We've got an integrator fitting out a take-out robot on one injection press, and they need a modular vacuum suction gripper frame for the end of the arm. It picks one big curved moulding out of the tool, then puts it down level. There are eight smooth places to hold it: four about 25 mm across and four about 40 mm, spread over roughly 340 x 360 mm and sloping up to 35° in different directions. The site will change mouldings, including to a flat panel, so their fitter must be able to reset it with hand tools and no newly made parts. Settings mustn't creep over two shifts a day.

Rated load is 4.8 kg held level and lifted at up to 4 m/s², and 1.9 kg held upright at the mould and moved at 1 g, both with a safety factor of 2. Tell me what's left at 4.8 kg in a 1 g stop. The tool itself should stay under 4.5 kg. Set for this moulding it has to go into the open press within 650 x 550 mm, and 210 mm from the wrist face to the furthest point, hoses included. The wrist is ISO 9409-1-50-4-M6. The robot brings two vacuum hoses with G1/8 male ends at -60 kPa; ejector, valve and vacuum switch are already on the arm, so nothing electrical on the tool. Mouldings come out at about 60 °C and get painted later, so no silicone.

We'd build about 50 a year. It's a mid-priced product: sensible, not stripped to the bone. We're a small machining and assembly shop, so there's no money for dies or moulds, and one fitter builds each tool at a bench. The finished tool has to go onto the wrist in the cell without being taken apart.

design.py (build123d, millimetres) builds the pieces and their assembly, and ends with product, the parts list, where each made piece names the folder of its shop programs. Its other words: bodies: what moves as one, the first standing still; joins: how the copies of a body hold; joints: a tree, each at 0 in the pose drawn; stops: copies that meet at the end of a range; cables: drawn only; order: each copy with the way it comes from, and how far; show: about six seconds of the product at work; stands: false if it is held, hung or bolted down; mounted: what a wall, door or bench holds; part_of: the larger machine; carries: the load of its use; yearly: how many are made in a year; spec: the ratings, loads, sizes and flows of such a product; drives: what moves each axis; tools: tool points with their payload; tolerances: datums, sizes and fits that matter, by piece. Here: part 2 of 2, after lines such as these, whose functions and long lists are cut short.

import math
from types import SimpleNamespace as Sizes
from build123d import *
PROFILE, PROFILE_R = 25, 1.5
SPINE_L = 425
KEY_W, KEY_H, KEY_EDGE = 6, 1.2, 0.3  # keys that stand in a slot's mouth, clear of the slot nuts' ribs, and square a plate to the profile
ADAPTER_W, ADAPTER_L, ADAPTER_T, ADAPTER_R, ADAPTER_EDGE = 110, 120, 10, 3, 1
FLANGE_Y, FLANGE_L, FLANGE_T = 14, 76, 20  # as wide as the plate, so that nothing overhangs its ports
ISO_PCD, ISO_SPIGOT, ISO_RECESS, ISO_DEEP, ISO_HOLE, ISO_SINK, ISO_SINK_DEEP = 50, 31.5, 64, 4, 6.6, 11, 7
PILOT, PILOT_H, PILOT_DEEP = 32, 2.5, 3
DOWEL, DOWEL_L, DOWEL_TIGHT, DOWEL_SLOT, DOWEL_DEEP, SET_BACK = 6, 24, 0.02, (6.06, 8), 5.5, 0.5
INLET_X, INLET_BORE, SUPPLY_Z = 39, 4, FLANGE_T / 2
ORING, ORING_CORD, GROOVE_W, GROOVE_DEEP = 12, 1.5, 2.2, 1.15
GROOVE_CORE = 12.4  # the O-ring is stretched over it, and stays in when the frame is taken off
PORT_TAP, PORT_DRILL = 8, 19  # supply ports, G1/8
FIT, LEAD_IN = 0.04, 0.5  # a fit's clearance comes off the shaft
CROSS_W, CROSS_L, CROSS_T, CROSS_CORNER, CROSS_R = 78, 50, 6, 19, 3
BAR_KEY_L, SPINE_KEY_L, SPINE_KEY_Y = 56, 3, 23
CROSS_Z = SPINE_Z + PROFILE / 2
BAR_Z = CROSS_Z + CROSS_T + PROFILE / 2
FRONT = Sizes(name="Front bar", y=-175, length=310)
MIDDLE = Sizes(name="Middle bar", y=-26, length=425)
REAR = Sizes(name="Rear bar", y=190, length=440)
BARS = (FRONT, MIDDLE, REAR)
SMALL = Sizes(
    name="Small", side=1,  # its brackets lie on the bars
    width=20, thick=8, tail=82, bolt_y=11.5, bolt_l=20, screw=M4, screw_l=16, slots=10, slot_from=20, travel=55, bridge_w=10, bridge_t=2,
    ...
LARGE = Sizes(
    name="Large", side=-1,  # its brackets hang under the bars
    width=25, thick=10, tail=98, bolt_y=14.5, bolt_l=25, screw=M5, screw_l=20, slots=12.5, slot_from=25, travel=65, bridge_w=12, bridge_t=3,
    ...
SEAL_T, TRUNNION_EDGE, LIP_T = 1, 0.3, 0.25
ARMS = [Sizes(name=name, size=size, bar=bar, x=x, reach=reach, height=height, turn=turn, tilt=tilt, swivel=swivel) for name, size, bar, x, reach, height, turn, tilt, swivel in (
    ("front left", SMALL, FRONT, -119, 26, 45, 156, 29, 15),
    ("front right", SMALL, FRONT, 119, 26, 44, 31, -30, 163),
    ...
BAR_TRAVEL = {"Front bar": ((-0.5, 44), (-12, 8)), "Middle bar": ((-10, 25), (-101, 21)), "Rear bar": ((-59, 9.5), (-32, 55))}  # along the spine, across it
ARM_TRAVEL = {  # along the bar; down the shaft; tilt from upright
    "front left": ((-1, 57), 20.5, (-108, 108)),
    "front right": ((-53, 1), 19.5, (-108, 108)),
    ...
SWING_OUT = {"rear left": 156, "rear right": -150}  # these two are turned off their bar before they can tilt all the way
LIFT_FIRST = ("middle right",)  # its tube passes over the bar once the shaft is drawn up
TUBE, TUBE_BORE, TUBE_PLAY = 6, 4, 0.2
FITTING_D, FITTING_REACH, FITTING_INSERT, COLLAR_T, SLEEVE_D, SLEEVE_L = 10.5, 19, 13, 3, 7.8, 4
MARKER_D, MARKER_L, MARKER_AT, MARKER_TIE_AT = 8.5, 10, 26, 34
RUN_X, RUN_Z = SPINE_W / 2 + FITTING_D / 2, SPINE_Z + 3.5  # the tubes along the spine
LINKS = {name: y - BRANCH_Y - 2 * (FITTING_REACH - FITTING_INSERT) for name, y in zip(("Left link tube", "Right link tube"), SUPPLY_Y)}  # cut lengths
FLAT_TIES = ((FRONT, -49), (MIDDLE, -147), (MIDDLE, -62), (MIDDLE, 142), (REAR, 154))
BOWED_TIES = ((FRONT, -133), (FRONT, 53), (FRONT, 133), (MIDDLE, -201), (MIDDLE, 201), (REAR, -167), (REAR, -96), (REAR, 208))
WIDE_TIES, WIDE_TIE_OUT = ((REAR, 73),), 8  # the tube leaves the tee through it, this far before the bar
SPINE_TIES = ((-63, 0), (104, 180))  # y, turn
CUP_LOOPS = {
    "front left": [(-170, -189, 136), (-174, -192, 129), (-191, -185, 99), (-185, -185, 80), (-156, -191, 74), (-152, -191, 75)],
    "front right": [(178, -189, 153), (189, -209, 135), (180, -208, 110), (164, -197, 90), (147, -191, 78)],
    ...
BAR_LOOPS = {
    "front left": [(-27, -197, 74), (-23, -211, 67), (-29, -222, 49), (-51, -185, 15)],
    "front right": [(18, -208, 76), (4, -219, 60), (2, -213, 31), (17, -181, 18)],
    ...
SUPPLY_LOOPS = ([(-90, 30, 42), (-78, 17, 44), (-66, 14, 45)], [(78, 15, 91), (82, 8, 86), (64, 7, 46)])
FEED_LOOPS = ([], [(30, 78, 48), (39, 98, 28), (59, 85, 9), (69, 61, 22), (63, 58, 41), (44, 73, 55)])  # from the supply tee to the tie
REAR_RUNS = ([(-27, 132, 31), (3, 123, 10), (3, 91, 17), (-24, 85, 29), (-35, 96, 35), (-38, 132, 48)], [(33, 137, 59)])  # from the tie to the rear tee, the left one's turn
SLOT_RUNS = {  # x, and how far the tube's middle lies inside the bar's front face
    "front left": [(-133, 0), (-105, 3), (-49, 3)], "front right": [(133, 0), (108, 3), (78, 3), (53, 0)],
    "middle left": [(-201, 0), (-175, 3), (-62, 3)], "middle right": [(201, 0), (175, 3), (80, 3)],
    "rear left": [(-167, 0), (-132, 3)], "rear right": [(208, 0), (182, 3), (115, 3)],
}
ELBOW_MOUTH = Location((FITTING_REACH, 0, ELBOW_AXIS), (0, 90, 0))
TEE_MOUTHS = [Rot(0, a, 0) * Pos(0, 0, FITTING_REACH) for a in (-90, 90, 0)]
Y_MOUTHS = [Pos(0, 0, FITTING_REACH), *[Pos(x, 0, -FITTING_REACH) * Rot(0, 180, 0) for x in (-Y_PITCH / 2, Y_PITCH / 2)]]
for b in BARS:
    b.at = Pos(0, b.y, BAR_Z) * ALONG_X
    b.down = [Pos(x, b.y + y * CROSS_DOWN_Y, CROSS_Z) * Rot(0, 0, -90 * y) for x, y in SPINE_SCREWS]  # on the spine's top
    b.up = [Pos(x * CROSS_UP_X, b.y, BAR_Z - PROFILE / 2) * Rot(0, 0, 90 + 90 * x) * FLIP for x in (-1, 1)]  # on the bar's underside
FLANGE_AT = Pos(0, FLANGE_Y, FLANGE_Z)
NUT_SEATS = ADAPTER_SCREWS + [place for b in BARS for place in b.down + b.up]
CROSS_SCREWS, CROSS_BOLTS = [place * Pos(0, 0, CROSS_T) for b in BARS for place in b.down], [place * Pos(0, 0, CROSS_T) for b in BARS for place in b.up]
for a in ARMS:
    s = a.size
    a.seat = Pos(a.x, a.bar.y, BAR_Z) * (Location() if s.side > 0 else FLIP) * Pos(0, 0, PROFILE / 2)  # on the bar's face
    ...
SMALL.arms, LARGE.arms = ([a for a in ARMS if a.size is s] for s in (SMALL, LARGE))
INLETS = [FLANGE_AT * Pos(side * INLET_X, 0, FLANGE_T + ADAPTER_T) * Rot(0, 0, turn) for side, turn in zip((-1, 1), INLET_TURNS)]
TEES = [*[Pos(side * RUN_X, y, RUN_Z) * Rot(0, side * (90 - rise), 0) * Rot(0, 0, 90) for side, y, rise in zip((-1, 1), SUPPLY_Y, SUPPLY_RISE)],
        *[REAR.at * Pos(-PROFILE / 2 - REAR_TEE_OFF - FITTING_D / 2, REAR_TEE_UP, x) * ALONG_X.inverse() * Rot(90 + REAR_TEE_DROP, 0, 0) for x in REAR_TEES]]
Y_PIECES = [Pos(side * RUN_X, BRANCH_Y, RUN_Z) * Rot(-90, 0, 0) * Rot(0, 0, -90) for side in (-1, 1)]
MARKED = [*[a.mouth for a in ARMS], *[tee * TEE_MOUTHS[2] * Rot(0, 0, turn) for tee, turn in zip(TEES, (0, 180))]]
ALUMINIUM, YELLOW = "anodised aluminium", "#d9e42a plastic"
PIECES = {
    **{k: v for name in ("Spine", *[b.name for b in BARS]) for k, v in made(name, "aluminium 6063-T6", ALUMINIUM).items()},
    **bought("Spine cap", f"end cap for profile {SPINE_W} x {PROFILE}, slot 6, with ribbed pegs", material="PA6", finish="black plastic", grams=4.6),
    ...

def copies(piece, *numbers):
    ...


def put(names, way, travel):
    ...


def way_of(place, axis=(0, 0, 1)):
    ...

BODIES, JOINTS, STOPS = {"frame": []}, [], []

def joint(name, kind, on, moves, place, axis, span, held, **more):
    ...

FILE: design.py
for k, b in enumerate(BARS):
    b.body, b.plate, b.copy, b.plate_copy = b.name.lower(), f"{b.name.lower()} plate", f"{b.name}-1", f"Cross plate-{k + 1}"
    b.screws, b.bolts, b.caps = copies("Cross screw", *range(4 * k + 1, 4 * k + 5)), *(copies(piece, 2 * k + 1, 2 * k + 2) for piece in ("Cross bolt", "Bar cap"))
    b.screw_washers, b.bolt_washers = copies("Cross washer", *range(4 * k + 1, 4 * k + 5)), copies("Cross washer", *[len(CROSS_SCREWS) + 2 * k + n for n in (1, 2)])
    b.spine_nuts, b.nuts = (copies("Slot nut", *[NUT_SEATS.index(place) + 1 for place in places]) for places in (b.down, b.up))
    b.ties = [f"{piece}-{n}" for piece, ties in (("Flat tie", FLAT_TIES), ("Bowed tie", BOWED_TIES), ("Wide tie", WIDE_TIES)) for n, (bar, _) in enumerate(ties, 1) if bar is b]
    BODIES[b.plate] = [b.plate_copy, *b.screws, *b.screw_washers, *b.bolts, *b.bolt_washers, *b.spine_nuts, *b.nuts]
    BODIES[b.body] = [b.copy, *b.caps, *b.ties]
    joint(f"{b.body} along", "slide", "frame", b.plate, Pos(0, b.y, CROSS_Z), (0, 1, 0), BAR_TRAVEL[b.name][0], [b.plate_copy, "Spine-1"])
    joint(f"{b.body} across", "slide", b.plate, b.body, Pos(0, b.y, CROSS_Z + CROSS_T), (1, 0, 0), BAR_TRAVEL[b.name][1], [b.plate_copy, b.copy])
BODIES[REAR.body] += ["Twin tie-2"] + copies("Tie mount", 1, 2) + copies("Tee tie", 1, 2) + copies("Tee", 3, 4) + copies("Tee collar", *range(7, 13))

for k, a in enumerate(ARMS, 1):
    s, n = a.size, a.size.arms.index(a) + 1
    a.copy = {piece: f"{s.name} {piece}-{n}" for piece in ("channel nut", "bridging plate", "bracket", "washer", "clamp bolt", "arm", "pinch screw", "head", "sealing washer", "nipple", "suction cup", "elbow stud", "elbow body", "elbow collar")}
    a.screws, a.tags, c = copies(f"{s.name} bracket screw", 2 * n - 1, 2 * n), [f"Tube marker-{k}", f"Marker tie-{k}"], a.copy
    a.elbow_parts = [c["elbow stud"], c["elbow body"], c["elbow collar"]]
    BODIES[f"{a.name} nut"] = [c["channel nut"], c["bridging plate"], *a.screws]
    BODIES[f"{a.name} bracket"] = [c["bracket"], c["washer"], c["clamp bolt"]]
    BODIES[f"{a.name} arm"] = [c["arm"], c["pinch screw"]]
    BODIES[f"{a.name} head"] = [c["head"], c["sealing washer"], c["nipple"], c["suction cup"], *a.elbow_parts, *a.tags]
    reach = sorted(s.side * (end - a.reach) for end in (s.slot_from, s.slot_from + s.travel))
    spread, down, tilt = ARM_TRAVEL[a.name]
    up = round(a.bracket.position.Z - s.thick / 2 - (a.pivot.position.Z - s.foot - s.shaft_l), 1)  # until the shaft's end is flush with the bracket
    lifted = {"after": {f"{a.name} shaft.slide": up}} if a.name in LIFT_FIRST else {}
    swung = {"after": {f"{a.name} shaft.turn": SWING_OUT[a.name]}} if a.name in SWING_OUT else {}
    joint(f"{a.name} spread", "slide", a.bar.body, f"{a.name} nut", a.seat, (1, 0, 0), spread, [c["channel nut"], a.bar.copy])
    joint(f"{a.name} reach", "slide", f"{a.name} nut", f"{a.name} bracket", a.seat, (0, 1, 0), reach, [c["bridging plate"], c["bracket"]])
    STOPS += [{"joint": f"{a.name} reach", "at": end, "between": [c["bracket"], a.screws[0]]} for end in reach]
    joint(f"{a.name} shaft", "turn-slide", f"{a.name} bracket", f"{a.name} arm", a.bracket, (0, 0, 1), {"slide": [-down, up], "turn": [-180, 180]}, [c["bracket"], c["arm"]], comes_out=True, **lifted)
    joint(f"{a.name} tilt", "hinge", f"{a.name} arm", f"{a.name} head", a.pivot * Pos(s.head_w / 2 + s.lug_t / 2, 0, 0), way_of(a.pivot, (1, 0, 0)), [end - a.tilt for end in tilt], [c["arm"], c["head"]], **swung)


def tube(*ways):
    """A tube through (body, point, direction); where no direction is given it follows the arc through its neighbours."""
    through = []
    for k, (body, point, way) in enumerate(ways):
        if way is None:
            before, after = Vector(point) - Vector(ways[k - 1][1]), Vector(ways[k + 1][1]) - Vector(point)
            way = before / before.length ** 2 + after / after.length ** 2
        through.append([body, list(point), list(Vector(way).normalized())])
    return {"d": TUBE, "finish": YELLOW, "through": through}


def out_of(body, mouth, straight=0):
    return [(body, (mouth * Pos(0, 0, z)).position, way_of(mouth)) for z in (-FITTING_INSERT, straight)]


def into(body, mouth, straight=0):
    return [(body, point, -way) for body, point, way in reversed(out_of(body, mouth, straight))]


def loop(body, points):
    return [(body, point, None) for point in points]


# The tubes lie in bends of about R 15 or more. Each has the length for its arm's and its bar's whole travel, so that none is recut:
# the elbows swivel, the tubes slide in the twin ties and the rear spine tie, and the rear bar draws up to 35 from its feeds' spare turns.
# To bring the rear bar more than 20 forward, the rear spine tie is cut, and renewed once the bar is clamped
PAST_MARKER = MARKER_TIE_AT - FITTING_REACH + 2
CABLES = []
for k, side in enumerate(("left", "right")):
    supply_tee, rear_tee, y_piece_at = ([place * mouth for mouth in mouths] for place, mouths in ((TEES[k], TEE_MOUTHS), (TEES[2 + k], TEE_MOUTHS), (Y_PIECES[k], Y_MOUTHS)))
    ends = {"front": ("frame", y_piece_at[1]), "middle": ("frame", y_piece_at[2]), "rear": (REAR.body, rear_tee[k]), "inner": (REAR.body, rear_tee[1 - k])}
    in_tie = ("frame", (supply_tee[1].position.X, SPINE_TIES[1][0], RUN_Z), way_of(supply_tee[1]))
    CABLES += [
        tube(*out_of("frame", supply_tee[2], PAST_MARKER), *loop("frame", SUPPLY_LOOPS[k]), *into("frame", INLETS[k] * ELBOW_MOUTH)),
        tube(*out_of("frame", supply_tee[1]), *loop("frame", FEED_LOOPS[k]), in_tie, *loop("frame", REAR_RUNS[k]), *into(REAR.body, rear_tee[2])),
    ]
    for a in ARMS[k::2]:
        in_slot = [(a.bar.body, (x, a.bar.y - PROFILE / 2 + deep, BAR_Z), (-a.x, 0, 0)) for x, deep in SLOT_RUNS.get(a.name, [])]
        body, mouth = ends[a.name.split()[0]]
        CABLES.append(tube(*out_of(f"{a.name} head", a.mouth, PAST_MARKER), *loop(a.bar.body, CUP_LOOPS[a.name]), *in_slot, *loop(body, BAR_LOOPS.get(a.name, [])), *into(body, mouth)))

TOP, BELOW, RIGHT, LEFT, NEAR, FAR = (0, 0, 1), (0, 0, -1), (1, 0, 0), (-1, 0, 0), (0, -1, 0), (0, 1, 0)
# Every screw, bolt and nipple goes in with medium thread lock. N m: M6 of the wrist 8, M5 of flange, frame and brackets 4, M4 of brackets 2,
# clamp bolts 1 (M4) and 1.5 (M5), pinch screws 1.2
ORDER = [
    {"put": ["Spine-1"]},
    put(copies("Slot nut", 1, 2, 3, 4), NEAR, SPINE_L),
    put(["Adapter plate-1"], BELOW, 20),
    put(copies("Adapter screw", 1, 2, 3, 4), BELOW, 25),
    put([nut for b in BARS for nut in b.spine_nuts], NEAR, SPINE_L + PROFILE),
    put(["Type label-1"], TOP, 10),
]
for k, link in enumerate(LINKS):  # each side's inlet elbow, and its link: Y piece, tube and tee
    y_piece_parts, tee_parts = ([f"{body}-{k + 1}", *copies(collars, *range(3 * k + 1, 3 * k + 4))] for body, collars in (("Y piece", "Y collar"), ("Tee", "Tee collar")))
    steps = [{"put": [f"{link}-1"]}, put(y_piece_parts, NEAR, 20), put(tee_parts, FAR, 20)]
    ORDER += [put([f"Large elbow {part}-{len(LARGE.arms) + k + 1}" for part in ("stud", "body", "collar")], TOP, 40), {"group": f"link {k + 1}", "steps": steps}, put([f"@link {k + 1}"], TOP, 40)]
for b in BARS:
    arms = [a for a in ARMS if a.bar is b]
    steps = [{"put": [b.copy]}, put([*b.nuts, *[a.copy["channel nut"] for a in arms]], RIGHT, b.length + PROFILE),
             put([b.plate_copy], BELOW, 20), put(b.bolt_washers, BELOW, 10), put(b.bolts, BELOW, 25)]
    ORDER += [{"group": b.body, "steps": steps}, put([f"@{b.body}"], TOP, 30), put(b.screw_washers, TOP, 30), put(b.screws, TOP, 40)]
for a in ARMS:
    c, off, cup_way = a.copy, way_of(a.seat), way_of(a.head)
    steps = [{"put": [c["arm"]]}, put([c["head"]], way_of(a.pivot, LEFT), 30), put([c["pinch screw"]], way_of(a.pinch), 30), put(a.elbow_parts, way_of(a.elbow), 15),
             put([c["sealing washer"], c["nipple"], c["suction cup"]], cup_way, 15)]
    ORDER += [put([c["bracket"]], off, 15), put([c["bridging plate"]], off, 10), put(a.screws, off, 25), put([c["washer"]], LEFT, 10), put([c["clamp bolt"]], LEFT, 30),
              {"group": a.name, "steps": steps}, put([f"@{a.name}"], TOP, 60)]
ORDER += [put(copies("Tie mount", 1, 2), RIGHT, REAR.length), put([b.caps[0] for b in BARS], LEFT, 20), put([b.caps[1] for b in BARS], RIGHT, 20), put(["Spine cap-1"], NEAR, 20), put(["Spine cap-2"], FAR, 20)]
for k in (2, 3):
    ORDER.append(put([f"Tee-{k + 1}", *copies("Tee collar", *range(3 * k + 1, 3 * k + 4))], NEAR, 60))
ORDER += [put([f"Tube marker-{n}"], way_of(mouth), 20) for n, mouth in enumerate(MARKED, 1)]  # each comes on its tube, which is pushed in now
ORDER += [{"put": [*copies("Marker tie", *range(1, len(MARKED) + 1)), *[tie for b in BARS for tie in b.ties], *copies("Spine tie", 1, 2), *copies("Twin tie", 1, 2), *copies("Tee tie", 1, 2)], "in_place": "tied"}]
ORDER += [  # in the cell: the flange is bolted to the wrist, the finished frame meets it on pilot and dowel, and is screwed on from the cups' side
    {"group": "flange", "steps": [{"put": ["Robot flange-1"]}, put(["Dowel-1"], TOP, 30), put(copies("Wrist screw", 1, 2, 3, 4), TOP, 25), put(copies("O-ring", 1, 2), TOP, 10)]},
    put(["@flange"], BELOW, 20),
    put(copies("Flange screw", 1, 2, 3, 4), TOP, 70),
]

# Resetting the tool from the curved moulding to a flat panel, and back
PANEL_Z, CLOSE_UP, REACH_OUT, SWING = 76, 8, 30, 35  # the lips over the bars; how far the brackets close in and reach out, and the arms swing
BARS_RESET = {FRONT.body: (25, -8), MIDDLE.body: (-8, -8), REAR.body: (8, 8)}  # along, across
RESET = [
    {f"{bar} {way}": by for bar, moves in BARS_RESET.items() for way, by in zip(("along", "across"), moves)},
    {f"{a.name} {way}": by for a in ARMS for way, by in (("spread", -math.copysign(CLOSE_UP, a.x)), ("reach", a.size.side * REACH_OUT))},
    {f"{a.name} {way}": by for a in ARMS for way, by in (("shaft.turn", math.copysign(SWING, -a.x)), ("tilt", -a.tilt))},
    {f"{a.name} shaft.slide": PANEL_Z - a.height - a.size.head_top - SEAL_T - a.size.hex_h - a.size.cup_h for a in ARMS},
]

# Load chart at -60 kPa. The cups are sold with 4 x 11 + 4 x 27 = 152 N; leaning as they are set they pull 134 N along z,
# and at a friction of 0.5 they hold 76 N across it. With a safety factor of 2, and the load centred among the cups:
#   level, lifted at up to 4 m/s2       4.8 kg   the rated load; a stop at 1 g asks 94 N, and leaves a factor of 1.4
#   level, lifted at 1 g                3.4 kg
#   upright at the mould, moved at 1 g  1.9 kg   the limit for take-out work
SMALL.payload, LARGE.payload, ACCELERATION = 0.32, 0.88, 9.81
RATED_N = round(sum(a.size.payload for a in ARMS) * (9.81 + ACCELERATION))


def fits(datums, *features):
    return {"general": "ISO 2768-mK", "datums": [list(point) for point in datums], "features": [{"at": list(point), **held} for point, held in features]}


# The clamped fits keep 0.02 to 0.06 of play after anodising
TOLERANCES = {}
for s in (SMALL, LARGE):
    middle, shoulder = s.head_w / 2 + s.lug_t / 2, (s.head_w / 2, 0, s.lug_r - 1)
    shaft, trunnion = ((s.shaft - FIT) / 2, 0, -s.foot - s.shaft_l / 2), (middle, 0, (s.trunnion - FIT) / 2)
    TOLERANCES[f"{s.name} bracket"] = fits([(0, -s.slot_from, -s.thick / 2), (0, -s.shaft / 2, 0)], ((0, 0, 0), {"size": "H7"}))
    TOLERANCES[f"{s.name} arm"] = fits([shoulder, shaft], (shaft, {"size": "h7"}), ((middle, 0, 0), {"size": "H7"}))
    TOLERANCES[f"{s.name} head"] = fits([shoulder, trunnion], (trunnion, {"size": "h7"}))

# Spigot and pilot keep 0.02 to 0.08 of play after anodising, the dowel 0.01 to 0.04 of press, the O-rings 15 to 30% of squeeze
SPIGOT_AT, PILOT_AT, DOWEL_AT = ((ISO_SPIGOT - FIT) / 2, 0, ISO_DEEP - 1), ((PILOT - FIT) / 2, 0, FLANGE_T + 1), (0, ISO_PCD / 2, FLANGE_T / 2)
TOLERANCES["Robot flange"] = fits(
    [(ISO_PCD / 2, 0, FLANGE_T), PILOT_AT, DOWEL_AT],
    (PILOT_AT, {"size": "h7"}), (SPIGOT_AT, {"size": "h7", "position": 0.05}), (DOWEL_AT, {"size": "H7", "position": 0.04}), ((ISO_PCD / 2, 0, ISO_DEEP), {"place": 0.05}),
    *[((side * INLET_X, (GROOVE_CORE + GROOVE_W) / 2, FLANGE_T - GROOVE_DEEP), {"place": 0.03, "ra": 0.8}) for side in (-1, 1)])
SEAT_AT, DOWEL_FLANKS = (PILOT / 2, FLANGE_Y, PILOT_DEEP - 1), [(k * DOWEL_SLOT[0] / 2, FLANGE_Y + ISO_PCD / 2, DOWEL_DEEP / 2) for k in (-1, 1)]
TOLERANCES["Adapter plate"] = fits(
    [(ISO_PCD / 2, FLANGE_Y, 0), SEAT_AT, DOWEL_FLANKS[0]],
    (SEAT_AT, {"size": "H7"}), (DOWEL_FLANKS[1], {"place": 0.02}), *[(((PROFILE + k * KEY_W) / 2, 0, ADAPTER_T + KEY_H / 2), {"place": 0.03}) for k in (-1, 1)])
# The keys leave a bar within 0.5 degrees of square
SPINE_FLANKS, BAR_FLANKS = [((PROFILE + k * KEY_W) / 2, SPINE_KEY_Y, -KEY_H / 2) for k in (-1, 1)], [(0, k * KEY_W / 2, CROSS_T + KEY_H / 2) for k in (-1, 1)]
TOLERANCES["Cross plate"] = fits([(0, 0, 0), SPINE_FLANKS[0], BAR_FLANKS[0]], (SPINE_FLANKS[1], {"place": 0.03}), (BAR_FLANKS[1], {"place": 0.03}))

# The vacuum's way between the tubes: cup to elbow, Y piece to supply tee, and inlet elbow to the flange's port
IN_SOCKET = Pos(0, 0, -FITTING_INSERT / 2)
PASSAGES = [
    *[(s.arms[0].cup * Pos(0, 0, s.cup_h - s.fold), s.arms[0].mouth * IN_SOCKET) for s in (SMALL, LARGE)],
    *[(y_piece * Y_MOUTHS[1] * IN_SOCKET, tee * TEE_MOUTHS[2] * IN_SOCKET) for y_piece, tee in zip(Y_PIECES, TEES)],
    *[(inlet * ELBOW_MOUTH * IN_SOCKET, FLANGE_AT * Pos(side * (ADAPTER_W - PORT_TAP) / 2, 0, SUPPLY_Z)) for side, inlet in zip((-1, 1), INLETS)],
]

product = {
    "name": "Modular vacuum suction gripper frame",
    "yearly": 50,
    "pieces": PIECES,
    "bodies": BODIES,
    "joins": [
        ["Dowel-1", "Robot flange-1", "press"], ["Type label-1", "Spine-1", "glue"],
        *[[cap, "Spine-1", "press"] for cap in copies("Spine cap", 1, 2)],
        *[[cap, b.copy, "press"] for b in BARS for cap in b.caps],
        *[[tie, b.copy, "tie"] for b in BARS for tie in b.ties],
        *[[f"{link}-1", other, kind] for n, link in enumerate(LINKS, 1) for other, kind in ((f"Y piece-{n}", "press"), (f"Tee-{n}", "press"), ("Spine tie-1", "tie"))],
        *[join for n in (1, 2) for join in ([f"Tie mount-{n}", REAR.copy, "clamp"], [f"Tee tie-{n}", f"Tie mount-{n}", "tie"], [f"Tee tie-{n}", f"Tee-{n + 2}", "tie"])],
        *[[tie, "Spine-1", "tie"] for tie in copies("Spine tie", 1, 2)],
    ],
    "joints": JOINTS,
    "stops": STOPS,
    "drives": [],  # every axis is set by hand and clamped
    # Supply: two vacuum circuits of four cups, left and right, -60 kPa, from the ejector on the robot through the flange's G1/8 ports.
    # Ejector, 24 V valve, vacuum switch and stop circuit belong to the robot; the tool carries no electrics.
    "cables": CABLES,
    "order": ORDER,
    "show": [*[{"move": move, "seconds": 1.1} for move in RESET], {"move": {name: 0 for move in RESET for name in move}, "seconds": 1.6}],
    "tools": [{"on": a.copy["suction cup"], "at": list((a.cup * Pos(0, 0, a.size.cup_h)).position), "payload_kg": a.size.payload} for a in ARMS],
    "carries": [{"on": [a.copy["nipple"] for a in ARMS], "newtons": RATED_N, "way": list(TOP)}],
    "tolerances": TOLERANCES,
    "spec": {
        "grams": 4000,
        "mates": [["Robot flange-1", f"PCD {ISO_PCD}"], ["Robot flange-1", "G1/8"]],
        "flows": [{"of": "air", "bar": -0.6, "in": list(start.position), "out": list(end.position), "bore": 2} for start, end in PASSAGES],
    },
    "part_of": "take-out robot",
    "mounted": ["Robot flange-1"],  # by the four wrist screws
    "stands": False,
}
